We want a benchtop syringe pump for research labs, where people still push reagents by hand and get uneven flow. It holds one syringe at a time and both infuses and withdraws at a set rate. It should take everything from a 1 mL disposable (barrel 6.5 mm outside and 4.7 mm bore, finger flange 18 mm wide, thumb rest 9.6 mm) to a 150 mL one (43 mm barrel). Finger flanges run up to 7 mm thick and thumb rests up to 50 mm across. An empty plunger still stands out 8 mm, and we want it emptied.

I need 175 N of push, 120 mm of travel, and plunger speeds from 2 µm/min to 120 mm/min. With the 1 mL syringe, the flow shouldn't come in lumps bigger than 2 nL. If something jams, the pump has to stop by itself and raise an alarm. Swapping a syringe for another of the same size should take under a minute, without tools. Rate and volume are set at the pump, and a PC or a foot pedal can also run it.

Benches are crowded: 340 mm wide, 230 mm deep and 230 mm high at most, with no syringe in it and everything that moves at full reach. Keep it under 5.5 kg so that one person can carry it. It runs on 100 to 240 V through a standard C14 inlet, at 5 to 40 °C, gets dripped on (IP31) and is wiped with 70% ethanol. We expect to build 400 a year. We're a small instrument shop that cuts and folds sheet and machines small parts. We have no moulding or casting tools, and one person puts each pump together with hand tools.

# The design

**What the syringes demand**

I size for 196 N, 12% over the 175 N asked. The 1 mL bore has an area of 17.35 mm², so 2 nL is 0.115 µm of plunger travel. That sets the resolution. The 43 mm barrel sets the worst tilt, because its axis lies highest above the drive.

**A cradle for 6.5 to 43 mm**

Separate saddles for each size would get lost, so one fixed V takes every barrel. At 120° the axis lies 33.5 mm above the deck for the smallest barrel and 54.6 mm for the largest. A 90° V would spread these heights by another 4.7 mm and tilt the pusher more.

A sprung clamp on an 8 mm post holds the barrel down. The spring gives 0.37 N/mm × 42.5 mm = 16 N on the smallest barrel and about 30 N on the largest. The pads sit 27 mm to the side of the post, so the post runs in a bronze guide 37 mm long to keep it from binding. About 12 N should reach the smallest barrel. Lifted and swung aside, the clamp parks 40.5 mm up on a ledge.

**Fitting the travel into the width**

Along the deck stand the drive housing (42 mm), the pusher with its jaws (38), the travel (140.5), the flange plate (3), the syringe's flange (1.5) and the syringe block (52). That makes 277 mm, on a case 280 mm wide.

A motor in line with the screw would need about 75 mm for a coupling, the motor and its sensor disc, where the pulleys need 28.5. With the end knobs out at the ends of their rods, the pump would then be about 358 mm wide. The motor therefore hangs under the deck and drives the screw by a toothed belt.

**Resolution and the belt ratio**

With 200 steps, 32 microsteps and a 1 mm lead, direct drive moves 0.156 µm, or 2.7 nL, which is too coarse. The 20 and 40 tooth pulleys halve it to 0.078 µm, or 1.4 nL. At 120 mm/min the motor then turns at only 240 rpm.

**A screw that lets go**

With a plain nut, 120 mm of motorised return at 120 mm/min takes 60 s, which is the whole minute allowed for a swap. A half nut is quicker: the rear button moves it 2 mm off the screw, and the pusher slides by hand.

A 60° thread would force the half nut off with about 196 × tan 30° × 2/π = 72 N, before friction. A square thread has no such push, so an 11 N spring holds the nut without a lock. The price is 0.1 mm of backlash, which the thread needs to draw out sideways.

The screw is 6 mm, with a 4.9 mm root. Infusion compresses up to 152 mm of it, which buckles at π² × 193 000 × 28.3 / 152.5² = 2300 N with pinned ends.

**Tilt, torque and stall**

With the largest syringe, the thrust acts 41.6 mm above the screw: 196 × 41.6 = 8150 N mm. Two 8 mm rods, taken as simply supported over 183 mm, let the plunger's axis give about 0.05 mm at mid-travel and up to 0.18 mm at the ends. With 6 mm rods it would be three times that.

The bushes' centres are 22 mm apart, so each end carries 370 N or a little more. At a friction of 0.1 this raises the nut's load to about 275 N. With 0.12 in the thread, that takes 275 × 2.75 × 0.178 = 135 N mm at the screw, or 0.07 N m at the motor. With belt and bearing losses I expect 0.1.

The driver holds the motor to 0.46 A, about 0.18 N m. At the same friction a stall then reaches 360 / (2.75 × 0.178) = 740 N. The double-row angular contact bearing is rated at 950 N static, and a screwed retainer holds its outer ring against infusion. With a thread friction of only 0.05, though, a stall could reach 360 / (2.75 × 0.108) = 1210 N, so before release the current must come down or the bearing's maker confirm that thrust. A slotted sensor watches a disc with 12 holes on the motor's rear shaft. If the pulses stop, the controller is to halt and sound a buzzer, which the model doesn't show.

**Holding both ends of the syringe**

To withdraw, the pump must grip the plunger and trap the barrel. Two jaws slide in a T-slot across the pusher, on a screw with opposite threads. Their 40° wedges draw the thumb rest against a fixed anvil. A 3 mm flange plate on two tie rods traps the finger flange, and opens to 7.9 mm. The jaws reach 5 mm past the push face. With the plate that makes 8 mm, so on nominal sizes a standard syringe is just emptied.

**A case that sheds spills**

The shell is one folded piece of 1.5 mm stainless 304: deck, sloping panel, nose and back. Inset side walls are welded in. The sheet weighs about 2 kg in all; at 2 mm the pump would come to about 5.4 kg, close to the limit. A 5 mm aluminium bed under the deck ties the two blocks together, since 1.5 mm sheet alone is too limp.

Both blocks sit on flange sealant, a rubber sill dams the pulley bay, and an O-ring seals the clamp's post. The vents are 2 mm wide. The touch screen shows through an open window in a polyester overlay with four embossed keys, and a foam gasket seals it to the shell.

Without a drip rail, a spill over the back edge would run down onto the inlet. The rail is a folded strip 268 mm long, bedded on flange sealant above inlet, sockets and vents. The release button stands 9 mm out behind the back wall and drips too, so the rail reaches 12 mm out. Its open ends let the water down at least 13 mm clear of vents and sockets.

**Making 400 a year**

- Sheet and plate are laser-cut, and the shell and drip rail are folded. Holes stay clear of the bends, and most corners are round.
- Blocks, pusher, jaws, anvil and arm are milled from 6061 and anodised, with radii in the inside corners where a cutter needs them.
- Screws, posts, collars and knobs are turned from bar. The long ones need run-outs and a tailstock.
- The flange plate is 420 stainless, cut completely before it is hardened.
- Gasket and sill are cut on steel-rule dies.

Motor, belt, pulleys, bearings, rods, bushes, supply, screen, sockets and the fused, switched inlet are bought.

**Putting it together**

1. Press nuts and standoffs into the shell and weld in the side walls.
2. Build the pusher with its half nut and jaws.
3. Join housing, rods, pusher, screw and syringe block as one unit.
4. Screw that unit through deck and bed. Lock the rods in the housing last, once the pusher slides freely.
5. Fit the motor, slip on the belt and tighten it by the mount's slots.
6. Fit panel, boards, sockets, drip rail and clamp, then wire up.
7. Close with the floor, which carries the supply. Add flange plate and knobs.

**Check against the brief**

- Syringes: met for fit. Barrels to 43 mm clear the post by 1.5 mm, flanges to 7 mm fit, and the jaws open to 55 mm. They reach only about 1 mm above the middle of the largest thumb rest, so their grip on it in withdrawal is to be tested.
- Emptying: not shown. On nominal sizes exactly 8 mm is taken, with nothing to spare, so jaws or a plate slightly over size leave liquid behind; one of them must be made thinner.
- Travel: met, 135 mm with a 7 mm flange.
- Push of 175 N: sized for 196 N; to be tested with the largest syringe.
- Speed: 120 mm/min needs 240 rpm, to be tested under load. At 2 µm/min there is a microstep every 2.3 s.
- 2 nL: met only as commanded, at 1.4 nL. Two microsteps joined by friction would give 2.7 nL; delivered flow to be tested, and the belt ratio raised if they join.
- Jam alarm: to be tested. One hole is 42 µm of travel, so at 2 µm/min it may take 21 minutes to notice. The disc needs more holes, unless the buyer can live with that delay.
- Swap in a minute: to be tested.
- Control at the pump, by PC and by pedal: screen, serial socket and pedal socket are fitted; to be tested.
- Size: met, 312 × 204 × 201 mm with the end knobs out at the ends of their rods and the clamp raised. The guard has 26 mm of depth left.
- Mass: met, about 4.7 kg, which leaves 0.8 kg for the guard.
- Mains: met by the bought supply, rated 100 to 240 V, and C14 inlet; the earth is tested on each pump.
- IP31, ethanol and 5 to 40 °C: to be tested, the drip test with the cord plugged in.
- 400 a year: nothing we make is moulded or cast; the hours one person needs with hand tools are still to be worked out.

These weak spots stay open until the buyer answers, and the first must go before release in any case:

- Protection of the fingers is missed: the model has no limit switch and no guard, so a finger in the way can meet the full stall force. A lift-off guard must cover the pusher's path and close down onto any barrel, so that no finger gets in beside a thin one, with a switch that cuts the motor's current while it is off, though it adds a step to the swap. Still to be worked out are its shape round the jaw knob and the release button, the edge that meets the barrel, and the switch's input on the control board, whose six plugs are all taken.
- Each reversal loses 0.1 mm, or 1.7 µL in the 1 mL syringe, unless the user takes it up first. The controller must be programmed to do so by itself.
- Going from the smallest to the largest thumb rest takes about 16 turns of the jaw knob.
- A worn half nut is changed only with the lead screw drawn out.

design.py (build123d, millimetres) builds the pieces and their assembly, and ends with product, the parts list, where each made piece names the folder of its shop programs. Its other words: bodies: what moves as one, the first standing still; joins: how the copies of a body hold; joints: a tree, each at 0 in the pose drawn; after: joints that move first; holds_by: the pair that keeps a setting, or hand, or load; loose: taken away before the rest moves; stops: copies that meet at the end of a range; couples: gears, screws, belts and cables; followers: pushed along until they touch; springs: their two ends; order: each copy with the way it comes from, and how far; show: about six seconds of the product at work; comes_out: pulls right out; pushed: stays until it is moved on; in_place: wound, tied or threaded where it sits; yearly: how many are made in a year; spec: the ratings, loads, sizes and flows of such a product; turn: leaves its place by turning; aside: pushed off its place meanwhile; harnesses: wires and cables with their ends, holds and runs, cut to length. Part 1 of 3:

FILE: design.py
"""Benchtop syringe pump, one channel: a stepper motor and a lead screw move a pusher against a clamped syringe."""

from math import cos, radians, sin, tan

from build123d import *


X, Y, Z = Vector(1, 0, 0), Vector(0, 1, 0), Vector(0, 0, 1)
PITCH = {3: 0.5, 4: 0.7, 5: 0.8, 6: 1, 8: 1.25}
CLEAR = {3: 3.4, 4: 4.5, 5: 5.5}
CHAMFER = 0.5
SINK_D, SUNK = 6.8, 0.04  # ISO 10642 M3: countersink, and the head's depth in it


def pattern(us, vs):
    return [(u, v) for u in us for v in vs]


# Case. Heights count from the shell's underside; y = 0 lies under the lead screw.
WIDTH, HEIGHT, SHEET = 280, 85, 1.5
BACK_Y, BROW_Y, SLOPE = 54, -54, 40
NOSE_R, BEND_R = 10, 3
SIDE_INSET, WELD_GAP = 1.5, 0.1
LIP_FRONT, LIP_BACK = -104, 33  # edges of the turned-under lips
FOOT_D, FOOT_H = 16, 6
BASE = FOOT_H + SHEET
DECK = BASE + HEIGHT
FLOOR_W, FLOOR_FRONT, FLOOR_BACK = WIDTH - 2 * SIDE_INSET, LIP_FRONT - 14, LIP_BACK + 17
FLOOR_HOLES = pattern((-80, 0, 80), (FLOOR_FRONT + 7, FLOOR_BACK - 7))
FEET = pattern((-122, 122), (FLOOR_FRONT + 11, FLOOR_BACK - 11))
CLINCH_HOLE, STUD_HOLE = 4.2, 4
DRIVER_HOLE = 8  # in the back lip, under the blocks' screws
VENT_W, VENT_L = 2, 40  # under 2.5 wide for IP31
FLOOR_VENTS = pattern(range(-120, -79, 8), (-70, -10))
BACK_VENTS = pattern(range(-120, -79, 8), (45,))

# Panel, in the plane of the slope, about the overlay's middle
PANEL_DOWN = 53
OVERLAY_W, OVERLAY_H, OVERLAY_R, FILM = 140, 80, 5, 0.254  # 10 mil film
SCREEN_X, SCREEN_W, SCREEN_H = -7.5, 96, 55
WINDOW_W, WINDOW_H = SCREEN_W + 2, SCREEN_H + 2
LCD_W, LCD_H, LCD_T, DISPLAY_W, DISPLAY_H = 105.5, 67.2, 5.2, 120, 74.5
DISPLAY_HOLES = pattern((SCREEN_X - 56.5, SCREEN_X + 56.5), (-33.75, 33.75))
GASKET_T = 2  # foam, squeezed by a third
KEY_X, KEY_PITCH, KEY_D, KEY_RISE = 56, 15.5, 12, 0.35
KEYS = [(KEY_X, KEY_PITCH * k) for k in (1.5, 0.5, -0.5, -1.5)]  # run, stop, forward, reverse
KEY_HOLE, KEY_TRAVEL, SWITCH_H = 10.5, 0.25, 4.3  # the stems stand up into the embossed keys, 0.05 short of the film
KEY_BOARD_X, KEY_BOARD_W, KEY_BOARD_H, KEY_BOARD_HOLES = 61, 18, 74, [(0, -32), (0, 32)]
KEY_PLUG = (4.5, 15.5)
PCB, BOARD_R, SHORT_STANDOFF, STANDOFF = 1.6, 2, 4, 8

# Back wall (x, height) and power supply
BOARD_AT, BOARD_W, BOARD_H = (76, 42), 110, 64
BOARD_HOLES = pattern((-50, 50), (-27, 27))
BOARD_PLUGS = {"J1": (-49, -13), "J2": (-49, 6), "J3": (49, -8), "J4": (49, 12), "J5": (-28, 27), "J6": (-38, 27)}  # supply, motor, display, keys, stall sensor, pedal
DSUBS = {9: ((-27, -22), 25, 17), 15: ((21, -22), 33.3, 25.3)}  # IEC 60807 D-sub: place on the board, screw spacing, shell width
DSUB_H, DSUB_ROOM, JACK_SCREW = 8.4, 1.5, 2.85  # cut-outs for rear mounting, 20.5 and 28.8 x 11.4; screws 4-40 UNC
INLET_AT, INLET_W, INLET_H, INLET_SCREWS = (-30, 43), 27, 47, (-20, 20)  # IEC 60320 C14
EARTH_AT, PEDAL_AT, PEDAL_D = (-68, 22), (9, 62), 6
RAIL_L, RAIL_Z, RAIL_H, RAIL_OUT, RAIL_LEAN = 268, 69.5, 12, 12, 50  # drip rail: reaches out past the release button, and ends beyond vents and sockets
SUPPLY_AT, SUPPLY_L, SUPPLY_W, SUPPLY_H, SUPPLY_HOLES = (42, -30), 103, 62, 37, pattern((-39, 39), (-20, 20))
SOCKET_H, SOCKET_STEP, SUPPLY_TAP, INLET_L = 22, 13, 4, 22
SPACER_D, SPACER_L = 5, 5  # the supply stands clear of a wet floor
WASHER_T, RING_T, EARTH_NUT_H = 0.5, 0.8, 3.2  # toothed washers are drawn plain
EARTH_RINGS = (SHEET + WASHER_T, SHEET + WASHER_T + RING_T + EARTH_NUT_H)  # the incoming earth lies under a nut of its own
TIE_MOUNTS = {"mains": (-30, -12, Y), "motor": (-8, -34, X), "sensor": (-5, 15, X), "display": (55, -25, X), "panel": (125, -5, Y)}  # under the bed: x, y, way of the wires
TIE_MOUNT_H, EARTH_TIE = 4.5, (0, 15)  # on the back wall

# Rocker switch in the inlet. Depths count from the rocker's pivot, into the case.
ROCKER_AT, ROCKER_W, ROCKER_THROW, ROCKER_STOP = (0, 15, -0.5), 10, 18, 2  # each end of the rocker lands on a ledge
PIVOT_D, PIVOT_L, SWITCH_PLAY, POLES = 2, 12, 0.1, (-3, 3)
BOSS_W, BOSS_L, TIP_R, TIP_STROKE = 4, 11.5, 1.25, 1.2  # the boss guides one sprung plunger for each pole
BLADE_L, BLADE_W, BLADE_T, BLADE_NOTCH, BLADE_TILT = 12.4, 2.4, 0.6, 0.2, 16
CHAMBER_L, CHAMBER_DEPTH, FULCRUM, FULCRUM_W, CONTACT_X, CHANNEL_DEPTH = 13, 12, 14, 1.6, 5.5, 17
ROCKER_SPRING = dict(wire=0.3, outer=2.4, rate=0.96, free_length=8.2, fitted_length=6)
TIP_REACH = (FULCRUM * cos(radians(BLADE_TILT)) - TIP_R - BLADE_T + BLADE_NOTCH) / cos(radians(BLADE_TILT + ROCKER_THROW / 2))

# Guide and drive. Heights count from the deck.
ROD_D, ROD_Y, ROD_Z, ROD_PLAY = 8, 29, 19, 0.02  # stock shaft, f7
SCREW_D, SCREW_Z, LEAD = 6, 13, 1  # square thread: its flanks don't push the half nut off
THREAD_DEPTH, THREAD_GAP, CREST_PLAY = 0.5, 0.55, 0.05  # the backlash of 0.1 lets the nut draw out sideways
HOUSING_X, HOUSING_L, HOUSING_W, HOUSING_H, EDGE_R = -97, 42, 90, 34, 3
BLOCK_X, BLOCK_L, BLOCK_W, BLOCK_H = 86, 52, 96, 42
NOTCH_X, NOTCH_Z, NOTCH_H, NOTCH_DEPTH = 46.5, 4, 6, 6  # in the block's front right corner
PUSHER_X, PUSHER_L, PUSHER_W, PUSHER_BOTTOM, PUSHER_TOP = 3, 30, 90, 1.5, 55.5
RODS = pattern((-ROD_Y, ROD_Y), (ROD_Z,))
ROD_SEAT = 11
ROD_L = BLOCK_X - HOUSING_X + 2 * ROD_SEAT
FIXED_BEARING, FIXED_W = (5, 8.5, 14), 7  # 30/5, double-row angular contact: bore, inner ring, outside
END_BEARING, BEARING_W, END_RELIEF = (4, 6.9, 13), 5, 10  # 624
BEARING_WALL, BEARING_RELIEF, COLLAR_HOLE = 3, 11, 9
END_SEAT = END_BEARING[2] - 0.01  # N7; the screw floats in the inner ring
BEARING_X, PLATE_T = -BEARING_WALL - FIXED_W, 3
RETAINER_L, RETAINER_W, RETAINER_TAP, RETAINER_HOLES = 31, 18, 6, pattern((-10.5, 10.5), (SCREW_Z,))
RETAINER_PLAY, RETAINER_FLOOR = 0.6, BEARING_X + 0.2  # the narrowest bearing still stands proud, so the retainer nips it
BAY_X = BEARING_X - PLATE_T - 0.5
BAY_W, BAY_H, BAY_R = 46, 30, 6.5  # room for the pulley
CAP_W, CAP_H, CAP_HOLES = 72, 32, pattern((-30, 30), (7,))
HOUSING_FEET = pattern((-31, -11), (-39, 39))
BLOCK_FEET = pattern((10, 38), (-39, 39))
DECK_HOLES = [(HOUSING_X + x, y) for x, y in HOUSING_FEET] + [(BLOCK_X + x, y) for x, y in BLOCK_FEET]
ROD_LOCK = 5.5  # set screw from the block's face
ROD_SCREWS = pattern((HOUSING_X - ROD_LOCK, BLOCK_X + ROD_LOCK), (-ROD_Y, ROD_Y))  # reached through bed and deck
BED_L, BED_W, BED_T = 270, 90, 5
BELT_SLOT_X, BELT_SLOT_L, BELT_SLOT_W = -119, 20, 45
SILL_X, SILL_L, SILL_W, SILL_H, SILL_R = -133.5, BAY_W + 0.6, 6, 3, 0.5
MOTOR_X, MOTOR_Z, MOTOR_W, MOTOR_L, MOTOR_PILOT, SHAFT_D = HOUSING_X + BAY_X, -31.5, 42, 40, 22, 5  # NEMA 17
MOTOR_HOLES, MOTOR_TAP = pattern((-15.5, 15.5), (-15.5, 15.5)), 4.5
MOUNT_TOP, MOUNT_FORK, BELT_SLACK, BELT_TAKE_UP = 27.5, 17, 2, 1  # the motor rises to take the belt, and sinks to tighten it
MOUNT_HOLES = pattern((-16, 16), (SCREW_Z - 9, SCREW_Z + 9))
COLLAR_D, COLLAR_L = 8, 6
SHOULDER_X = HOUSING_X - BEARING_WALL + COLLAR_L
PULLEY_X, PULLEY_L, PULLEY_HUB, PULLEY_LOCK = HOUSING_X + BEARING_X - COLLAR_L, 15, 6, 3
SMALL_PULLEY, LARGE_PULLEY = (12.2, 16, 15), (24.9, 0, 15)  # GT2, 20 and 40 teeth: across teeth, flanges, hub; the belt slides onto the large one
FLAT = 0.5
SCREW_TAIL, THREAD_END, SCREW_TIP = -41, BLOCK_X - 2 - SHOULDER_X, BLOCK_X + BEARING_W + 0.5 - SHOULDER_X
SCREW_LAND, RUN_OUT, NUT_THREAD_END = 2, 2, -32
SCREW_FLAT = PULLEY_X - PULLEY_LOCK - SHOULDER_X
DISC_X, DISC_D, DISC_T, DISC_HUB, DISC_L, DISC_LOCK = MOTOR_X + MOTOR_L + 2, 38, 1.5, 15, 13, 4
DISC_HOLES, DISC_HOLE_R, DISC_HOLE_D = 12, 16, 3
SENSOR_X = DISC_X + DISC_L - DISC_T / 2
SENSOR_HOLES = pattern((SENSOR_X - 9.5, SENSOR_X + 9.5), (0,))

# Pusher, release and plunger jaws, about the pusher's middle
FACE = PUSHER_L / 2
CREST_W, CREST_TOP, CREST_R = 13, 63, 6
BUSH_D, BUSH_L, BUSH_PRESS, BUSH_PLAY, SCREW_PASS = 11, 8, 0.04, 0.04, 8.5
NUT_D, NUT_FRONT, NUT_BORE_END, RELEASE = 12, -8, -21, 2
NUT_BACK = PUSHER_W / 2 + RELEASE
NUT_RELIEF_D, NUT_RELIEF = 6.2, (1, RELEASE + 1)  # the thread's root still wraps half of the screw
NUT_PHASE = (SHOULDER_X - PUSHER_X + LEAD / 2) % LEAD
NUT_NOTCH, NUT_NOTCH_UP = (ROD_Y - 5, ROD_Y + 5 + RELEASE), 1.5  # passes under the back rod
GUIDE_Y, KEYWAY_W, KEYWAY_DEPTH = 15, 3.2, 1.5  # keeps the half nut from turning
BUTTON_D, BUTTON_L, NUT_STUB = 19, 16, 10
JAW_X, JAW_Z = 4, 40
SLOT_H, SLOT_FLOOR, TEE_H, TEE_BACK, TEE_FRONT, SLIDE_PLAY = 17, -2.5, 22, 8, 12, 0.1
JAW_W, JAW_T, JAW_LIP, JAW_WEDGE, JAW_GAP = 18.5, 8, 1, 40, 2.7
ANVIL_NOSE = 3  # jaws and flange plate take 8 of the plunger, the least that ISO 7886-1 leaves standing out
JAW_HEEL = (JAW_T - ANVIL_NOSE - JAW_LIP) * tan(radians(JAW_WEDGE))
JAW_BEVEL, SERRATION, SERRATIONS = 1, 0.4, [JAW_Z + 2 * k for k in range(-4, 8)]
ANVIL_W, ANVIL_HOLES = 6, pattern((0,), (JAW_Z - 5.5, JAW_Z + 5.5))
JAW_SCREW_D, NECK_D, FORK_W, JAW_THREAD, JAW_STUB_D, JAW_STUB_END, JAW_KNOB_LOCK = 8, 5, 5.4, 44, 6, 60, 55
JAW_KNOB_Y, JAW_KNOB_D, JAW_KNOB_L, JAW_KNOB_NECK = 46, 19, 22, 4
JAW_OPEN = JAW_KNOB_Y - JAW_GAP - JAW_W

# Syringe holder, about the block's left face
VEE, VEE_Z = 120, 29.75
VEE_HALF = (BLOCK_H - VEE_Z) * tan(radians(VEE / 2))
POST_X, POST_Y, POST_D, POST_PLAY, POST_PASS = 21.5, 27, 8, 0.04, 8.3
RECESS_D, RECESS_Z = 25, 35.5
WELL_D, WELL_TOP, POST_BOTTOM = 15.5, 22.5, -50.5  # room for the clamp spring
GUIDE_BOTTOM, GUIDE_TOP, GUIDE_RIM, GLAND_TOP = -6, 31, 1.5, 33.5  # an O-ring above the post's guide keeps spills out of the case
LIFT, DROP = -POST_BOTTOM - SHEET - BED_T, 2.3  # up to the bed, and with no syringe down onto the V
PARK_D, PARK_FLAT, LEDGE, LEDGE_T = 24, 10, (BLOCK_X + POST_X, POST_Y - 15), 0.8
PARKED = LIFT - SPACER_L + SHEET
ARM_Z, HUB_D, HUB_H, HEAD_W, HEAD_H, HEAD_FRONT, HEAD_BACK = 38.5, 20, 5.5, 26, 9, -33, -17
PAD_D, PAD_L, PAD_XS, PAD_Z, PAD_SCREW_Y = 8, 13, (-6, 6), 2.25, -24
POST_STUB = 14
CLAMP_KNOB_D, CLAMP_KNOB_H, CLAMP_SHANK_D, CLAMP_KNOB_L = 16, 11, 9.5, 20
TIES, TIE_D, TIE_L, TIE_THREAD, TIE_TAP = pattern((-37.5, 37.5), (29,)), 5, 68, 20, 8.5
FLANGE_PLATE_BOTTOM, BELLY_W, BELLY_Z = 24, 42, 18  # the belly stiffens the plate under the V
END_KNOB_D, END_KNOB_L, END_KNOB_NECK = 12.5, 17, 3
PLATE_TURNS = 8  # opens the plate as far as leaves the knobs 1.5 diameters of thread
PLATE_OPEN = PLATE_TURNS * PITCH[TIE_D]

# 1 mL syringe, from the back of its finger flange
BARREL_D, BARREL_BORE, BARREL_L, FLANGE_T = 6.5, 4.7, 75.5, 1.5
LUER_TIP, LUER_MOUTH, LUER_L, LUER_IN = 3.96, 4.29, 9, 5.5  # ISO 80369-7, taper 6%
THUMB_D, PLUNGER_L, PISTON_L = 9.6, 78, 4  # empty, the plunger stands out 8
HUB_L, NEEDLE_D, NEEDLE_BORE, NEEDLE_IN, NEEDLE_L = 17.5, 0.5, 0.26, 12, 16
SYRINGE_X, SYRINGE_Z = BLOCK_X - FLANGE_T, VEE_Z + BARREL_D / 2 / sin(radians(VEE / 2))
HUB_X = SYRINGE_X + BARREL_L + LUER_L - LUER_IN
PUSH_X = PUSHER_X + FACE + ANVIL_NOSE
BACK_STOP = HOUSING_X - (PUSHER_X - FACE)
FRONT_STOP = SYRINGE_X - PLATE_T - (PUSHER_X + FACE + JAW_T)

PANEL = Plane((0, BROW_Y - PANEL_DOWN * cos(radians(SLOPE)), HEIGHT - PANEL_DOWN * sin(radians(SLOPE))), X, (0, -sin(radians(SLOPE)), cos(radians(SLOPE))))
BACK = Plane((0, BACK_Y, 0), X, -Y)
PANEL_STANDOFFS = DISPLAY_HOLES + [(KEY_BOARD_X + x, y) for x, y in KEY_BOARD_HOLES]
BOARD_STANDOFFS = [(BOARD_AT[0] + x, BOARD_AT[1] + z) for x, z in BOARD_HOLES]
INLET_HOLES = [(INLET_AT[0] + x, INLET_AT[1]) for x in INLET_SCREWS]
PORTS = {n: (BOARD_AT[0] + x, BOARD_AT[1] + z) for n, ((x, z), _, _) in DSUBS.items()}
PORT_HOLES = [(x + s * DSUBS[n][1] / 2, z) for n, (x, z) in PORTS.items() for s in (-1, 1)]
SUPPLY_SCREWS = [(SUPPLY_AT[0] + x, SUPPLY_AT[1] + y) for x, y in SUPPLY_HOLES]
LOW, LEFT = (Align.CENTER, Align.CENTER, Align.MIN), (Align.MIN, Align.CENTER)
UP = (Align.CENTER, Align.MIN)
CUT = Mode.SUBTRACT


def across(x, points):
    """Points (y, z) on the plane at x."""
    return [(x, y, z) for y, z in points]


def level(z, points):
    """Points (x, y) on the plane at z."""
    return [(x, y, z) for x, y in points]


def bore(points, into, d, depth):
    with Locations(*[Plane(p, z_dir=into) for p in points]):
        Cylinder(d / 2, depth, align=LOW, mode=CUT)


def tapped(points, into, d, depth):
    """Blind metric threads, drilled three pitches deeper."""
    bore(points, into, d, depth)
    bore(points, into, d - PITCH[d], depth + 3 * PITCH[d])


def turned(*outline, bore_d=0):
    """A round piece about z, from its outline of (diameter, z)."""
    with BuildPart() as part:
        with BuildSketch(Plane.XZ):
            Polygon((bore_d / 2, outline[0][1]), *[(d / 2, z) for d, z in outline], (bore_d / 2, outline[-1][1]), align=None)
        revolve(axis=Axis.Z)
    return part.part


def ring(bore_d, d, length):
    return turned((d, 0), (d, length), bore_d=bore_d)


def barrel(d, z0, z1, c=CHAMFER):
    """Outline of a cylinder with both edges chamfered."""
    return [(d - 2 * c, z0), (d, z0 + c), (d, z1 - c), (d - 2 * c, z1)]


def flat_at(d, z, length):
    """A set screw's flat on the -x side of a shaft."""
    with Locations((-d / 2, 0, z)):
        Box(2 * FLAT, d, length, mode=CUT)


def square_thread(d0, d1, starts):
    """Cuts a turn of right-handed square groove between two diameters from each of the places."""
    r = (d0 + d1) / 4
    with BuildPart(mode=Mode.PRIVATE) as turn:
        with BuildLine():
            Helix(LEAD, LEAD, r)
        with BuildSketch(Plane.XZ):
            with Locations((r, 0)):
                Rectangle((d1 - d0) / 2, THREAD_GAP)
        sweep(is_frenet=True)
    add([start * turn.part for start in starts], mode=CUT)


# Outlines of the turned pieces, as (diameter, z)
JOURNAL, END_JOURNAL = FIXED_BEARING[0] - 0.01, END_BEARING[0] - 0.01
SCREW_ROOT, NUT_ROOT = SCREW_D - 2 * (THREAD_DEPTH + CREST_PLAY), SCREW_D + 2 * CREST_PLAY
UNDERCUT, NECK_END = 4.6, SCREW_LAND + RUN_OUT
LEAD_SCREW = [(4, SCREW_TAIL), (JOURNAL, SCREW_TAIL + 0.5), (JOURNAL, NUT_THREAD_END - 1.5), (3.8, NUT_THREAD_END - 1.5), (3.8, NUT_THREAD_END), (JOURNAL, NUT_THREAD_END),
              (JOURNAL, -1), (UNDERCUT, -1), (UNDERCUT, 0), (SCREW_D, 0), (SCREW_D, SCREW_LAND), (UNDERCUT, SCREW_LAND), (UNDERCUT, NECK_END), (SCREW_D, NECK_END),
              (SCREW_D, THREAD_END), (END_JOURNAL, THREAD_END), (END_JOURNAL, SCREW_TIP - CHAMFER), (END_JOURNAL - 1, SCREW_TIP)]
COLLAR = barrel(COLLAR_D, 0, COLLAR_L, 0.3)
HALF_NUT = [*barrel(NUT_D - 0.05, NUT_FRONT, NUT_BACK), (4.6, NUT_BACK), (4.6, NUT_BACK + 2), (6, NUT_BACK + 2), (6, NUT_BACK + NUT_STUB - 0.6), (4.8, NUT_BACK + NUT_STUB)]
BUTTON = barrel(BUTTON_D, 0, BUTTON_L, 0.8)
NECK = (ANVIL_W + SLIDE_PLAY) / 2
JAW_SCREW = [(JAW_STUB_D - 1.03, -JAW_STUB_END), (JAW_STUB_D - 0.03, -JAW_STUB_END + CHAMFER), (JAW_STUB_D - 0.03, -JAW_THREAD), (JAW_SCREW_D, 1 - JAW_THREAD),
             (JAW_SCREW_D, -NECK), (NECK_D, -NECK), (NECK_D, NECK), (JAW_SCREW_D, NECK), (JAW_SCREW_D, JAW_THREAD - 0.8), (JAW_SCREW_D - 1.6, JAW_THREAD)]
JAW_KNOB = [(11, 0), (11, JAW_KNOB_NECK), *barrel(JAW_KNOB_D, JAW_KNOB_NECK, JAW_KNOB_L, 0.8)]
POST_L = ARM_Z - POST_BOTTOM
POST = [*barrel(POST_D - POST_PLAY, 0, POST_L, 0.3), (3.8, POST_L), (3.8, POST_L + 2), (5, POST_L + 2), (5, POST_L + POST_STUB - 0.5), (4, POST_L + POST_STUB)]
POST_GUIDE = [*barrel(BUSH_D, GUIDE_BOTTOM, WELL_TOP - GUIDE_RIM, 0.8)[:2], (BUSH_D, WELL_TOP - GUIDE_RIM), (WELL_D - 1, WELL_TOP - GUIDE_RIM), (WELL_D - 1, WELL_TOP),
              (BUSH_D + BUSH_PRESS, WELL_TOP), *barrel(BUSH_D + BUSH_PRESS, WELL_TOP, GUIDE_TOP, 0.3)[2:]]
CLAMP_KNOB = [(CLAMP_SHANK_D, 0), (CLAMP_SHANK_D, CLAMP_KNOB_L - CLAMP_KNOB_H), *barrel(CLAMP_KNOB_D, CLAMP_KNOB_L - CLAMP_KNOB_H, CLAMP_KNOB_L)]
PAD = barrel(PAD_D - 0.1, 0, PAD_L, 0.8)
END_GROOVE = (END_KNOB_L - 3, END_KNOB_L - 2)
END_KNOB = [(9.5, 0), (9.5, END_KNOB_NECK), *barrel(END_KNOB_D, END_KNOB_NECK, END_KNOB_L)[:2], (END_KNOB_D, END_GROOVE[0]), (END_KNOB_D - 1.5, END_GROOVE[0]),
            (END_KNOB_D - 1.5, END_GROOVE[1]), (END_KNOB_D, END_GROOVE[1]), *barrel(END_KNOB_D, END_KNOB_NECK, END_KNOB_L)[2:]]
TIE_ROD = [(TIE_D - 0.4, 0), (TIE_D, 0.2), *barrel(TIE_D, 0, TIE_L)[2:]]
DISC = [(DISC_HUB, 0), (DISC_HUB, DISC_L - DISC_T), (DISC_D, DISC_L - DISC_T), (DISC_D, DISC_L)]
NUT_SPRING = dict(wire=1, outer=11, active_coils=5, free_length=19.5, fitted_length=NUT_FRONT - NUT_BORE_END)
CLAMP_SPRING = dict(wire=1.1, outer=14, active_coils=16, free_length=114, fitted_length=WELL_TOP - GUIDE_RIM - POST_BOTTOM)


def case_corners(inset):
    """Corners (y, z, radius) of the case's section, so far inside its skin."""
    rise = radians(SLOPE)
    brow = BROW_Y + inset * tan(rise / 2)
    return [(brow - (HEIGHT - 2 * inset) / tan(rise), inset, NOSE_R - inset), (BACK_Y - inset, inset, BEND_R - inset),
            (BACK_Y - inset, HEIGHT - inset, BEND_R - inset), (brow, HEIGHT - inset, BEND_R - inset)]


def rounded(corners):
    """A sketch through corners (u, v, radius)."""
    with BuildSketch() as sketch:
        Polygon(*[c[:2] for c in corners], align=None)
        for u, v, r in corners:
            if r:
                fillet(sketch.vertices().sort_by_distance((u, v, 0))[0], r)
    return sketch.sketch


def dsub_corners(n, more):
    """The D of a D-sub's shell, wide side up, so much larger all round."""
    w, h = DSUBS[n][2] / 2 + more, DSUB_H / 2 + more
    return [(-w + 1.2, -h, 2.5), (w - 1.2, -h, 2.5), (w + 0.3, h, 2.5), (-w - 0.3, h, 2.5)]


def make_shell():
    with BuildPart() as shell:
        with BuildSketch(Plane.YZ):
            add(rounded(case_corners(0)))
            add(rounded(case_corners(SHEET)), mode=CUT)
            with Locations((LIP_FRONT, 0)):
                Rectangle(LIP_BACK - LIP_FRONT, 4 * SHEET, align=LEFT, mode=CUT)
        extrude(amount=WIDTH / 2, both=True)
        with BuildSketch(PANEL):
            with Locations((SCREEN_X, 0)):
                RectangleRounded(WINDOW_W, WINDOW_H, 1)
            with Locations(*KEYS):
                Circle(KEY_HOLE / 2)
            with Locations(*PANEL_STANDOFFS):
                Circle(CLINCH_HOLE / 2)
        extrude(amount=-SHEET, mode=CUT)
        with BuildSketch(Plane.XY.offset(HEIGHT)):
            with Locations((BELT_SLOT_X, 0)):
                RectangleRounded(BELT_SLOT_L, BELT_SLOT_W, 1)
            with Locations(*DECK_HOLES, *ROD_SCREWS):
                Circle(CLEAR[4] / 2)
            with Locations((BLOCK_X + POST_X, POST_Y)):
                Circle(WELL_D / 2 + 0.5)
        extrude(amount=-SHEET, mode=CUT)
        with BuildSketch(BACK):
            with Locations(INLET_AT):
                RectangleRounded(INLET_W + 0.5, INLET_H + 0.5, 1)
            with Locations(*BOARD_STANDOFFS, *INLET_HOLES):
                Circle(CLINCH_HOLE / 2)
            for n, at in PORTS.items():
                with Locations(at):
                    add(rounded(dsub_corners(n, DSUB_ROOM)))
            with Locations(*PORT_HOLES):
                Circle(CLEAR[3] / 2)
            with Locations(EARTH_AT):
                Circle(STUD_HOLE / 2)
            with Locations(PEDAL_AT):
                Circle(PEDAL_D / 2 + 0.15)
            with Locations(*BACK_VENTS):
                SlotOverall(VENT_L, VENT_W, rotation=90)
        extrude(amount=SHEET, mode=CUT)
        bore(level(0, FLOOR_HOLES), Z, CLINCH_HOLE, SHEET)
        bore([(x, y, 0) for x, y in DECK_HOLES if y > LIP_BACK], Z, DRIVER_HOLE, SHEET)
    return shell.part


def side_corners():
    nose, *rest = case_corners(SHEET + WELD_GAP)
    return [nose, (LIP_FRONT + 0.5, nose[1], 0), (LIP_FRONT + 0.5, 0, 0), (LIP_BACK - 0.5, 0, 0), (LIP_BACK - 0.5, nose[1], 0), *rest]


def make_side_wall():
    with BuildPart() as wall:
        with BuildSketch():
            add(rounded(side_corners()))
        extrude(amount=SHEET)
    return wall.part


def rail_corners():
    """Section (out from the wall, up) of the drip rail; the inside of its fold is rounded first."""
    lean = radians(RAIL_LEAN)
    rise = RAIL_OUT / tan(lean)
    return [(SHEET, SHEET / tan(lean / 2), BEND_R - SHEET), (SHEET, RAIL_H, 0), (0, RAIL_H, 0), (0, 0, BEND_R),
            (RAIL_OUT, rise, 0), (RAIL_OUT - SHEET * cos(lean), rise + SHEET * sin(lean), 0)]


def make_drip_rail():
    """Catches spills that run over the deck's back edge, and lets them down at its open ends"""
    with BuildPart() as rail:
        with BuildSketch(Plane.YZ):
            add(rounded(rail_corners()))
        extrude(amount=RAIL_L / 2, both=True)
    return rail.part


def make_floor():
    with BuildPart() as floor:
        with BuildSketch():
            with Locations((0, FLOOR_FRONT)):
                RectangleRounded(FLOOR_W, FLOOR_BACK - FLOOR_FRONT, 3, align=UP)
            with Locations(*FLOOR_HOLES, *SUPPLY_SCREWS):
                Circle(CLEAR[3] / 2 + 0.3, mode=CUT)
            with Locations(*FLOOR_VENTS):
                SlotOverall(VENT_L, VENT_W, rotation=90, mode=CUT)
        extrude(amount=SHEET)
    return floor.part


def bed_corners():
    x, y, notch, half = BED_L / 2, BED_W / 2, BELT_SLOT_X + BELT_SLOT_L / 2, BELT_SLOT_W / 2
    return [(-x, -y, 3), (x, -y, 3), (x, y, 3), (-x, y, 3), (-x, half, 3), (notch, half, 1), (notch, -half, 1), (-x, -half, 3)]


def make_bed():
    """Stiffens the deck between the two blocks"""
    with BuildPart() as bed:
        with BuildSketch():
            add(rounded(bed_corners()))
        extrude(amount=BED_T)
        bore(level(0, DECK_HOLES + ROD_SCREWS), Z, CLEAR[4], BED_T)
        bore(level(0, [*SENSOR_HOLES, LEDGE]), Z, 3, BED_T)
        bore([(BLOCK_X + POST_X, POST_Y, 0)], Z, WELL_D, BED_T)
    return bed.part


def make_overlay():
    with BuildPart() as overlay:
        with BuildSketch():
            RectangleRounded(OVERLAY_W, OVERLAY_H, OVERLAY_R)
            with Locations((SCREEN_X, 0)):
                RectangleRounded(SCREEN_W, SCREEN_H, 1, mode=CUT)
        extrude(amount=FILM)
        with Locations(*level(FILM, KEYS)):  # embossed keys
            Cone(KEY_D / 2 + KEY_RISE, KEY_D / 2, KEY_RISE, align=LOW)
        with Locations(*level(0, KEYS)):
            Cone(KEY_D / 2 + KEY_RISE, KEY_D / 2, KEY_RISE, align=LOW, mode=CUT)
    return overlay.part


def make_gasket():
    """Keeps spills out between the shell and the screen"""
    with BuildPart() as gasket:
        with BuildSketch():
            RectangleRounded(LCD_W, LCD_H, 1)
            RectangleRounded(WINDOW_W, WINDOW_H, 1, mode=CUT)
        extrude(amount=GASKET_T)
    return gasket.part


def arch(w, h, r):
    """Corners of an upright section whose top edges are round."""
    return [(-w / 2, 0, 0), (w / 2, 0, 0), (w / 2, h, r), (-w / 2, h, r)]


def make_drive_housing():
    with BuildPart() as housing:
        with BuildSketch(Plane.YZ):
            add(rounded(arch(HOUSING_W, HOUSING_H, EDGE_R)))
        extrude(amount=-HOUSING_L)
        with BuildSketch(Plane.YZ.offset(-HOUSING_L)):
            add(rounded(arch(BAY_W, BAY_H, BAY_R)))
        extrude(amount=HOUSING_L + BAY_X, mode=CUT)
        with BuildSketch(Plane.YZ.offset(-HOUSING_L)):
            add(rounded(arch(CAP_W, CAP_H, BAY_R)))
        extrude(amount=SHEET, mode=CUT)
        with BuildSketch(Plane.YZ.offset(BAY_X)):
            with Locations((0, SCREW_Z)):
                SlotOverall(RETAINER_L + RETAINER_PLAY, RETAINER_W + RETAINER_PLAY)
        extrude(amount=RETAINER_FLOOR - BAY_X, mode=CUT)
        seat = [(BEARING_X, 0, SCREW_Z)]
        bore(seat, X, FIXED_BEARING[2], FIXED_W)
        bore(seat, X, BEARING_RELIEF, FIXED_W + 0.5)
        bore(seat, X, COLLAR_HOLE, -BEARING_X)
        tapped(across(RETAINER_FLOOR, RETAINER_HOLES), X, 3, RETAINER_TAP)
        bore(across(0, RODS), -X, ROD_D, HOUSING_L)
        tapped(across(BAY_X, MOUNT_HOLES), X, 4, 8)
        tapped(across(SHEET - HOUSING_L, CAP_HOLES), X, 3, 6)
        tapped(level(0, HOUSING_FEET), Z, 4, 11)
        bore([(-ROD_LOCK, y, 0) for y, _ in RODS], Z, 4, ROD_Z)
    return housing.part


def make_end_cap():
    """Shuts the pulley bay"""
    with BuildPart() as cap:
        with BuildSketch():
            add(rounded(arch(CAP_W - 0.5, CAP_H - 0.25, BAY_R)))
            with Locations(*CAP_HOLES):
                Circle(CLEAR[3] / 2, mode=CUT)
        extrude(amount=SHEET)
    return cap.part


def make_retainer():
    """Clamps the fixed bearing's outer ring, and takes the thrust of infusion"""
    with BuildPart() as retainer:
        with BuildSketch():
            with Locations((0, SCREW_Z)):
                SlotOverall(RETAINER_L, RETAINER_W)
                Circle(BEARING_RELIEF / 2, mode=CUT)
        extrude(amount=PLATE_T)
        with Locations(*[Plane(p, z_dir=-Z) for p in level(0, RETAINER_HOLES)]):
            CounterSinkHole(CLEAR[3] / 2, SINK_D / 2, PLATE_T, 90)
    return retainer.part


def make_sill():
    """Dams the open end of the pulley bay, so that spills on the deck don't reach the belt's slot"""
    with BuildPart() as sill:
        with BuildSketch():
            RectangleRounded(SILL_W, SILL_L, SILL_R)
        extrude(amount=SILL_H)
    return sill.part


def mount_corners():
    w, fork = MOTOR_W / 2, MOUNT_FORK / 2
    low, root = MOTOR_Z - w, SCREW_Z - fork - BELT_SLACK
    return [(-w, low, 3), (w, low, 3), (w, MOUNT_TOP, 5), (fork, MOUNT_TOP, 1), (fork, root, 8), (-fork, root, 8), (-fork, MOUNT_TOP, 1), (-w, MOUNT_TOP, 5)]


def make_motor_mount():
    """Hangs the motor under the deck; its slots set the belt"""
    with BuildPart() as mount:
        with BuildSketch():
            add(rounded(mount_corners()))
            with Locations((0, MOTOR_Z)):
                Circle(MOTOR_PILOT / 2 + 0.2, mode=CUT)
                with Locations(*MOTOR_HOLES):
                    Circle(CLEAR[3] / 2, mode=CUT)
            with Locations(*[(y, z + (BELT_TAKE_UP - BELT_SLACK) / 2) for y, z in MOUNT_HOLES]):
                SlotCenterToCenter(BELT_SLACK + BELT_TAKE_UP, CLEAR[4], rotation=90, mode=CUT)
        extrude(amount=PLATE_T)
    return mount.part


def block_corners():
    half = BLOCK_W / 2
    return [(0, -half, 0), (BLOCK_L, -half, EDGE_R), (BLOCK_L, half, EDGE_R), (0, half, 0)]


def make_syringe_block():
    with BuildPart() as block:
        with BuildSketch(Plane.YZ):
            add(rounded(arch(BLOCK_W, BLOCK_H, EDGE_R)))
            Polygon((0, VEE_Z), (VEE_HALF, BLOCK_H), (-VEE_HALF, BLOCK_H), align=None, mode=CUT)
        extrude(amount=BLOCK_L)
        with BuildSketch():
            add(rounded(block_corners()))
        extrude(amount=BLOCK_H, mode=Mode.INTERSECT)
        with BuildSketch(Plane.XZ.offset(BLOCK_W / 2)):
            SlotCenterPoint((BLOCK_L, NOTCH_Z), (NOTCH_X, NOTCH_Z), NOTCH_H)
        extrude(amount=-NOTCH_DEPTH, mode=CUT)
        with BuildSketch(Plane.XY.offset(RECESS_Z)):  # the clamp's recess drains into the V
            with Locations((POST_X, POST_Y)):
                Circle(RECESS_D / 2)
                Rectangle(RECESS_D, POST_Y, align=(Align.CENTER, Align.MAX))
        extrude(amount=BLOCK_H, mode=CUT)
        bore([(POST_X, POST_Y, 0)], Z, POST_PASS, BLOCK_H)
        bore([(POST_X, POST_Y, 0)], Z, BUSH_D, GLAND_TOP)
        bore([(POST_X, POST_Y, 0)], Z, WELL_D, WELL_TOP)
        bore([(0, 0, SCREW_Z)], X, END_SEAT, BEARING_W)
        bore([(0, 0, SCREW_Z)], X, END_RELIEF, BEARING_W + 2)
        bore(across(0, RODS), X, ROD_D, ROD_SEAT)  # the rods bottom here
        bore(across(0, TIES), X, CLEAR[TIE_D], BLOCK_L)
        tapped(level(0, BLOCK_FEET), Z, 4, 11)
        bore([(ROD_LOCK, y, 0) for y, _ in RODS], Z, 4, ROD_Z)
    return block.part


def flange_plate_corners():
    w, belly, low = BLOCK_W / 2, BELLY_W / 2, FLANGE_PLATE_BOTTOM
    right = [(belly - 4, BELLY_Z, 3), (belly + 2, low, 3), (w, low, 1), (w, BLOCK_H, EDGE_R), (VEE_HALF, BLOCK_H, 3)]
    return [*right, (0, VEE_Z - 0.5, 2), *[(-y, z, r) for y, z, r in reversed(right)]]


def make_flange_plate():
    with BuildPart() as plate:
        with BuildSketch():
            add(rounded(flange_plate_corners()))
        extrude(amount=PLATE_T)
        with Locations(*[Plane(p, z_dir=-Z) for p in level(0, TIES)]):
            CounterSinkHole(CLEAR[3] / 2, SINK_D / 2, PLATE_T, 90)
    return plate.part


def make_pusher():
    with BuildPart() as pusher:
        with BuildSketch(Plane.YZ):
            with Locations((0, PUSHER_BOTTOM)):
                Rectangle(PUSHER_W, PUSHER_TOP - PUSHER_BOTTOM, align=UP)
                add(rounded(arch(CREST_W, CREST_TOP - PUSHER_BOTTOM, CREST_R)))
        extrude(amount=FACE, both=True)
        with BuildSketch(Plane.XZ):  # T-slot for the jaws
            with Locations((SLOT_FLOOR, JAW_Z)):
                Rectangle(FACE - SLOT_FLOOR, SLOT_H, align=LEFT)
            with Locations((TEE_BACK, JAW_Z)):
                Rectangle(TEE_FRONT - TEE_BACK, TEE_H, align=LEFT)
        extrude(amount=PUSHER_W / 2, both=True, mode=CUT)
        bore(across(FACE, RODS), -X, BUSH_D, PUSHER_L)
        bore([(FACE, 0, SCREW_Z)], -X, SCREW_PASS, PUSHER_L)
        bore([(0, NUT_BORE_END, SCREW_Z)], Y, NUT_D, PUSHER_W)
        bore([(FACE, GUIDE_Y, SCREW_Z)], -X, 3, FACE)
        bore(across(-FACE, ANVIL_HOLES), X, CLEAR[3], FACE)
        bore(across(-FACE, ANVIL_HOLES), X, 6, 3.5)
    return pusher.part


def jaw_corners(side):
    """Plan of a jaw: its wedge draws the thumb flange against the push face."""
    back, out = SLOT_FLOOR + 0.5, FACE + JAW_T
    corners = [(back, JAW_HEEL, 0), (FACE + ANVIL_NOSE, JAW_HEEL, 5.5), (out - JAW_LIP, 0, 0), (out, 0, 0), (out, JAW_W, 0), (back, JAW_W, 0)]
    return [(x, side * y, r) for x, y, r in corners][::side]


def make_jaw(side):
    play = SLIDE_PLAY / 2
    with BuildPart() as jaw:
        with BuildSketch(Plane.XZ):
            with Locations((SLOT_FLOOR, JAW_Z)):
                Rectangle(FACE - SLOT_FLOOR + 1, SLOT_H - SLIDE_PLAY, align=LEFT)
            with Locations((TEE_BACK + play, JAW_Z)):
                Rectangle(TEE_FRONT - TEE_BACK - SLIDE_PLAY, TEE_H - 0.5, align=LEFT)
            with Locations((FACE + play, JAW_Z - TEE_H / 2 + 0.25)):
                Rectangle(JAW_T, PUSHER_TOP - JAW_Z + TEE_H / 2 - 0.25, align=Align.MIN)
        extrude(amount=JAW_W, both=True)
        with BuildSketch():
            add(rounded(jaw_corners(side)))
        extrude(amount=PUSHER_TOP, mode=Mode.INTERSECT)
        chamfer(jaw.edges().group_by(Axis.Z)[-1].sort_by(Axis.X)[-1], JAW_BEVEL)
        with BuildSketch(Plane.YZ.offset(FACE)):
            with Locations(*pattern((0,), SERRATIONS)):
                RegularPolygon(SERRATION, 4)
        extrude(amount=JAW_T, mode=CUT)
        bore([(JAW_X, 0, JAW_Z)], Y * side, JAW_SCREW_D, JAW_W)
    return jaw.part


def make_front_jaw():
    return make_jaw(-1)


def make_back_jaw():
    return make_jaw(1)


def anvil_corners():
    low, high = JAW_Z - (SLOT_H - SLIDE_PLAY) / 2, JAW_Z + (SLOT_H - SLIDE_PLAY) / 2
    back, front = FACE + SLIDE_PLAY / 2, FACE + ANVIL_NOSE
    return [(SLOT_FLOOR, low, 0), (front, low, 0), (front, PUSHER_TOP, 0), (back, PUSHER_TOP, 0), (back, high - 2, 1.6), (back - 4, high - 2, 1.6), (back - 4, high, 0), (SLOT_FLOOR, high, 0)]


def make_anvil():
    """Its nose pushes the plunger between the jaws, and its fork locates the jaw screw by its neck"""
    with BuildPart() as anvil:
        with BuildSketch(Plane.XZ):
            add(rounded(anvil_corners()))
            SlotCenterPoint((SLOT_FLOOR, JAW_Z), (JAW_X, JAW_Z), FORK_W, mode=CUT)
        extrude(amount=ANVIL_W / 2, both=True)
        tapped(across(SLOT_FLOOR, ANVIL_HOLES), X, 3, 8)
    return anvil.part


def make_half_nut():
    """Only the front half of the cross hole keeps its thread"""
    with BuildPart() as nut:
        add(turned(*HALF_NUT))
        bore([(0, -NUT_D / 2, 0)], Y, SCREW_D - 2 * THREAD_DEPTH, NUT_D)
        square_thread(SCREW_ROOT - 0.2, NUT_ROOT, [Plane((0, NUT_PHASE + LEAD * k, 0), X, Y).location for k in range(-NUT_D // 2 - 1, NUT_D // 2)])
        with BuildSketch(Plane.ZX):
            with Locations((sum(NUT_RELIEF) / 2, 0)):
                SlotCenterToCenter(NUT_RELIEF[1] - NUT_RELIEF[0], NUT_RELIEF_D)
            with Locations((NUT_NOTCH[0], NUT_NOTCH_UP)):
                Rectangle(NUT_NOTCH[1] - NUT_NOTCH[0], NUT_D, align=Align.MIN)
        extrude(amount=NUT_D, both=True, mode=CUT)
        with BuildSketch(Plane.ZX.offset(NUT_D / 2 - KEYWAY_DEPTH)):
            with Locations((GUIDE_Y + RELEASE / 2, 0)):
                SlotCenterToCenter(RELEASE + 2, KEYWAY_W)
        extrude(amount=NUT_D, mode=CUT)
    return nut.part


def make_release_button():
    with BuildPart() as button:
        add(turned(*BUTTON))
        tapped([(0, 0, 0)], Z, 6, NUT_STUB + 1.5)
    return button.part


def make_lead_screw():
    with BuildPart() as screw:
        add(turned(*LEAD_SCREW))
        flat_at(5, SCREW_FLAT, 4)
        square_thread(SCREW_ROOT, SCREW_D + 0.4, [Pos(0, 0, z) for z in range(NECK_END - LEAD, THREAD_END + LEAD, LEAD)])
    return screw.part


def make_jaw_screw():
    with BuildPart() as screw:
        add(turned(*JAW_SCREW))
        flat_at(JAW_STUB_D, -JAW_KNOB_LOCK, 6)
    return screw.part


def make_jaw_knob():
    with BuildPart() as knob:
        add(turned(*JAW_KNOB))
        bore([(0, 0, 0)], Z, JAW_STUB_D, JAW_STUB_END - JAW_KNOB_Y + 1)
        bore([(0, 0, JAW_KNOB_LOCK - JAW_KNOB_Y)], -X, 3, JAW_KNOB_D)
    return knob.part


def make_collar():
    """Its bore has no chamfer, so that all of the screw's shoulder bears."""
    return turned(*COLLAR, bore_d=FIXED_BEARING[0])


def make_post_guide():
    return turned(*POST_GUIDE, bore_d=POST_D)


def make_park_disc():
    """Seats the clamp spring. Its flat passes the ledge; lifted and swung aside, the clamp parks there on the disc's rim"""
    with BuildPart() as disc:
        with BuildSketch():
            Circle(PARK_D / 2)
            with Locations((0, PARK_D / 2 - PARK_FLAT)):
                Rectangle(PARK_D, PARK_D, mode=Mode.INTERSECT)
            Circle(5.2 / 2, mode=CUT)
        extrude(amount=SHEET)
    return disc.part


def make_tie_rod():
    with BuildPart() as rod:
        add(turned(*TIE_ROD))
        tapped([(0, 0, 0)], Z, 3, TIE_TAP)
    return rod.part


def make_end_knob():
    return turned(*END_KNOB, bore_d=TIE_D)


def make_clamp_post():
    with BuildPart() as post:
        add(turned(*POST))
        tapped([(0, 0, 0)], Z, 5, 10.5)
    return post.part


def make_clamp_knob():
    with BuildPart() as knob:
        add(turned(*CLAMP_KNOB))
        tapped([(0, 0, 0)], Z, 5, POST_STUB - HUB_H + 1.5)
    return knob.part


def arm_corners():
    w, r = HEAD_W / 2, HUB_D / 2
    right = [(w, HEAD_FRONT, 1.5), (w, HEAD_BACK, 1.5), (r, HEAD_BACK + 7, 6), (r, r, r - 0.5)]
    return [*right, *[(-x, y, c) for x, y, c in reversed(right)]]


def make_clamp_arm():
    with BuildPart() as arm:
        with BuildSketch():
            add(rounded(arm_corners()))
        extrude(amount=HEAD_H)
        with Locations((0, HEAD_BACK, HUB_H)):
            Box(HEAD_W, 2 * HEAD_W, HEAD_H, align=(Align.CENTER, Align.MIN, Align.MIN), mode=CUT)
        bore([(0, 0, 0)], Z, CLEAR[5] - 0.3, HUB_H)
        bore([(x, HEAD_FRONT, PAD_Z) for x in PAD_XS], Y, PAD_D, PAD_L)
        with Locations(*[(x, PAD_SCREW_Y, HEAD_H) for x in PAD_XS]):
            CounterSinkHole(CLEAR[3] / 2, SINK_D / 2, HEAD_H - PAD_Z, 90)
    return arm.part


def make_clamp_pad():
    with BuildPart() as pad:
        add(turned(*PAD))
        bore([(-PAD_D / 2, 0, PAD_SCREW_Y - HEAD_FRONT)], X, 3, PAD_D)
    return pad.part


def make_stall_disc():
    """Chops the stall sensor's beam"""
    with BuildPart() as disc:
        add(turned(*DISC, bore_d=SHAFT_D))
        with PolarLocations(DISC_HOLE_R, DISC_HOLES, 180 / DISC_HOLES):
            Hole(DISC_HOLE_D / 2)
        bore([(0, 0, DISC_LOCK)], -X, 3, DISC_HUB)
    return disc.part


def make_spring(spring):
    """A coil is drawn as its tube"""
    return ring(spring["outer"] - 2 * spring["wire"], spring["outer"], spring["fitted_length"])


def make_nut_spring():
    return make_spring(NUT_SPRING)


def make_clamp_spring():
    return make_spring(CLAMP_SPRING)


def dsub_pins(n):
    """Pins 1 to n of a D-sub, as seen from its solder side."""
    rows = ((n + 1) // 2, 1.42), (n // 2, -1.42)
    return [(2.77 * (k - (count - 1) / 2), y) for count, y in rows for k in range(count)]


def make_board(w, h, holes):
    with BuildPart() as board:
        with BuildSketch():
            RectangleRounded(w, h, BOARD_R)
            with Locations(*holes):
                Circle(1.6, mode=CUT)
        extrude(amount=PCB)
    return board.part


def make_control_board():
    return make_board(BOARD_W, BOARD_H, BOARD_HOLES)


def make_key_board():
    return make_board(KEY_BOARD_W, KEY_BOARD_H, KEY_BOARD_HOLES)


# Bought parts


def hex_socket(z, flats, depth):
    with BuildSketch(Plane.XY.offset(z)) as socket:
        RegularPolygon(flats / 2, 6, major_radius=False)
    extrude(socket.sketch, amount=-depth, mode=CUT)


def make_screw(kind, d, length):
    """ISO 4762 cap, ISO 7380 button, ISO 10642 countersunk and ISO 4026 set screws."""
    tip = [(0.77 * d, -length), (d, 0.12 * d - length)]
    head, flats = {"cap": ([(d, 0), (1.5 * d + 1, 0), (1.5 * d + 1, 0.9 * d), (1.3 * d + 1, d)], 0.8 * d),
                   "button": ([(d, 0), (1.9 * d, 0), (1.9 * d, 0.08 * d), (1.72 * d, 0.22 * d), (0.9 * d, 0.55 * d)], 0.62 * d),
                   "sunk": ([(d, -0.62 * d), (2.24 * d, 0)], 0.66 * d), "set": ([(d, 0)], 0.5 * d)}[kind]
    with BuildPart() as screw:
        add(turned(*tip, *head))
        hex_socket(head[-1][1], flats, 0.4 * d)
    return screw.part


def make_hex(flats, height, bore_d):
    with BuildPart() as nut:
        with BuildSketch():
            RegularPolygon(flats / 2, 6, major_radius=False)
            Circle(bore_d / 2, mode=CUT)
        extrude(amount=height)
    return nut.part


def make_lock_nut():
    return make_hex(8, 4.7, 5) + turned((7.5, 4.7), (6.4, 6.2), bore_d=5)


def make_jack_screw():
    return make_hex(4.75, 4.8, JACK_SCREW) + turned((JACK_SCREW, -6), (JACK_SCREW, 0), (4, 0), (4, 0.8))


def make_motor():
    with BuildPart() as motor:
        with BuildSketch() as frame:
            Rectangle(MOTOR_W, MOTOR_W)
            chamfer(frame.vertices(), 4)
        extrude(amount=-MOTOR_L)
        Cylinder(MOTOR_PILOT / 2, 2, align=LOW)
        with Locations((-MOTOR_W / 2 - 3, 0, 5 - MOTOR_L)):  # JST PH socket
            Box(6, 16, 8)
        bore([(0, 0, 2)], -Z, SHAFT_D + 0.05, MOTOR_L + 2)
        bore(level(0, MOTOR_HOLES), -Z, 3, MOTOR_TAP)
    return motor.part


def make_motor_shaft():
    with BuildPart() as shaft:
        add(turned(*barrel(SHAFT_D, -MOTOR_L - 12, 22)))
        flat_at(SHAFT_D, 12.5, 19)
        flat_at(SHAFT_D, -MOTOR_L - 7.5, 9)
    return shaft.part


def make_pulley(teeth_d, flange_d, hub_d):
    """Teeth are drawn as their outer circle"""
    with BuildPart() as pulley:
        add(turned((hub_d, 0), (hub_d, PULLEY_HUB), (teeth_d, PULLEY_HUB), (teeth_d, PULLEY_L), bore_d=SHAFT_D))
        if flange_d:
            with Locations((0, 0, PULLEY_HUB), (0, 0, PULLEY_L - 1)):
                add(ring(SHAFT_D, flange_d, 1))
        bore([(0, 0, PULLEY_LOCK)], -X, 3, hub_d)
    return pulley.part


def make_belt():
    """Only the back is drawn, without the teeth"""
    span, large, small = SCREW_Z - MOTOR_Z, LARGE_PULLEY[0] / 2, SMALL_PULLEY[0] / 2
    s = (large - small) / span
    c = (1 - s * s) ** 0.5
    with BuildPart() as belt:
        with BuildSketch():
            for more, mode in ((0.5, Mode.ADD), (0, CUT)):
                a, b = large + more, small + more
                with BuildLine():
                    top = ThreePointArc((-a * s, -a * c), (a, 0), (-a * s, a * c))
                    bottom = ThreePointArc((-span - b * s, b * c), (-span - b, 0), (-span - b * s, -b * c))
                    Line(top @ 1, bottom @ 0)
                    Line(bottom @ 1, top @ 0)
                make_face(mode=mode)
        extrude(amount=6)
    return belt.part

def make_stall_sensor():
    with BuildPart() as sensor:
        Box(25, 6.5, 2, align=LOW)
        Box(13, 6.5, 11, align=LOW)
        with Locations((0, 0, 3)):
            Box(5, 6.5, 8, align=LOW, mode=CUT)
        bore([(x - SENSOR_X, y, 0) for x, y in SENSOR_HOLES], Z, 3.2, 2)
    return sensor.part


def make_display():
    with BuildPart() as display:
        with BuildSketch():
            RectangleRounded(DISPLAY_W, DISPLAY_H, 3)
            with Locations(*[(x - SCREEN_X, y) for x, y in DISPLAY_HOLES]):
                Circle(CLEAR[3] / 2, mode=CUT)
        extrude(amount=-PCB)
        Box(LCD_W, LCD_H, LCD_T, align=LOW)
        with Locations((0, 26, -PCB - 3.5)):  # JST XH socket
            Box(12.5, 6, 7)
    return display.part


def make_key_switch():
    with BuildPart() as switch:
        Box(6, 6, 3.5, align=LOW)
        bore([(0, 0, 3.5)], -Z, 3.55, 1.5 + KEY_TRAVEL)
    return switch.part


def make_key_stem():
    return turned((3.5, 2), (3.5, SWITCH_H))


def make_dsub(n):
    depth, (_, screws, _) = STANDOFF - SHEET, DSUBS[n]
    with BuildPart() as socket:
        with BuildSketch():
            RectangleRounded(screws + 5.9, 12.5, 1)
        extrude(amount=-depth)
        with BuildSketch(Plane.XY.offset(-depth)):
            add(rounded(dsub_corners(n, 0)))
        extrude(amount=-6)
        bore(level(-depth - 6, dsub_pins(n)), Z, 1.1, 4)
        bore([(s * screws / 2, 0, -depth) for s in (-1, 1)], Z, JACK_SCREW, depth - 1)
    return socket.part


def channel_corners():
    """Section of one pole's channel: the fixed contact, the knife edge of the middle terminal, and the blade's rest."""
    seat = [(x, FULCRUM + BLADE_NOTCH / cos(radians(BLADE_TILT)) + x * tan(radians(BLADE_TILT))) for x in (CONTACT_X, CHAMBER_L / 2)]
    right = [(FULCRUM_W / 2, CHANNEL_DEPTH), (CONTACT_X, CHANNEL_DEPTH), *seat, (CHAMBER_L / 2, CHAMBER_DEPTH)]
    return [*reversed(right), (0, FULCRUM), *[(-x, z) for x, z in right]]


def make_inlet():
    """Mains inlet, fuse drawer and switch in one; +z points into the case."""
    with BuildPart() as inlet:
        with BuildSketch():
            add(rounded([(-25, -6, 4), (-16, -29, 3), (16, -29, 3), (25, -6, 4), (25, 6, 4), (16, 29, 3), (-16, 29, 3), (-25, 6, 4)]))
            with Locations(*[(x, 0) for x in INLET_SCREWS]):
                Circle(CLEAR[3] / 2, mode=CUT)
        extrude(amount=-2.5)
        with BuildSketch():
            RectangleRounded(INLET_W, INLET_H, 1)
        extrude(amount=INLET_L)
        with BuildSketch(Plane.XY.offset(-2.5)):
            Polygon((-12.2, -22), (12.2, -22), (12.2, -10), (7.5, -5.5), (-7.5, -5.5), (-12.2, -10), align=None)
        extrude(amount=17.5, mode=CUT)
        with Locations((-7, -16, 8.5), (7, -16, 8.5), (0, -12, 7)):
            Box(2, 4, 16)
        with Locations(ROCKER_AT):
            Box(17.5, ROCKER_W + 2 * SWITCH_PLAY, 2 * ROCKER_STOP, mode=CUT)
            Box(CHAMBER_L, ROCKER_W + 2 * SWITCH_PLAY, CHAMBER_DEPTH, align=LOW, mode=CUT)
            Cylinder((PIVOT_D + SWITCH_PLAY) / 2, PIVOT_L + 2 * SWITCH_PLAY, rotation=(90, 0, 0), mode=CUT)
        with BuildSketch(*[Plane(ROCKER_AT, X, -Y).offset(y) for y in POLES]):  # the terminals are drawn as one with the housing
            Polygon(*channel_corners(), align=None)
        extrude(amount=TIP_R + SWITCH_PLAY, both=True, mode=CUT)
        with Locations((0, 2, -3)):
            Box(22, 7, 1)
    return inlet.part
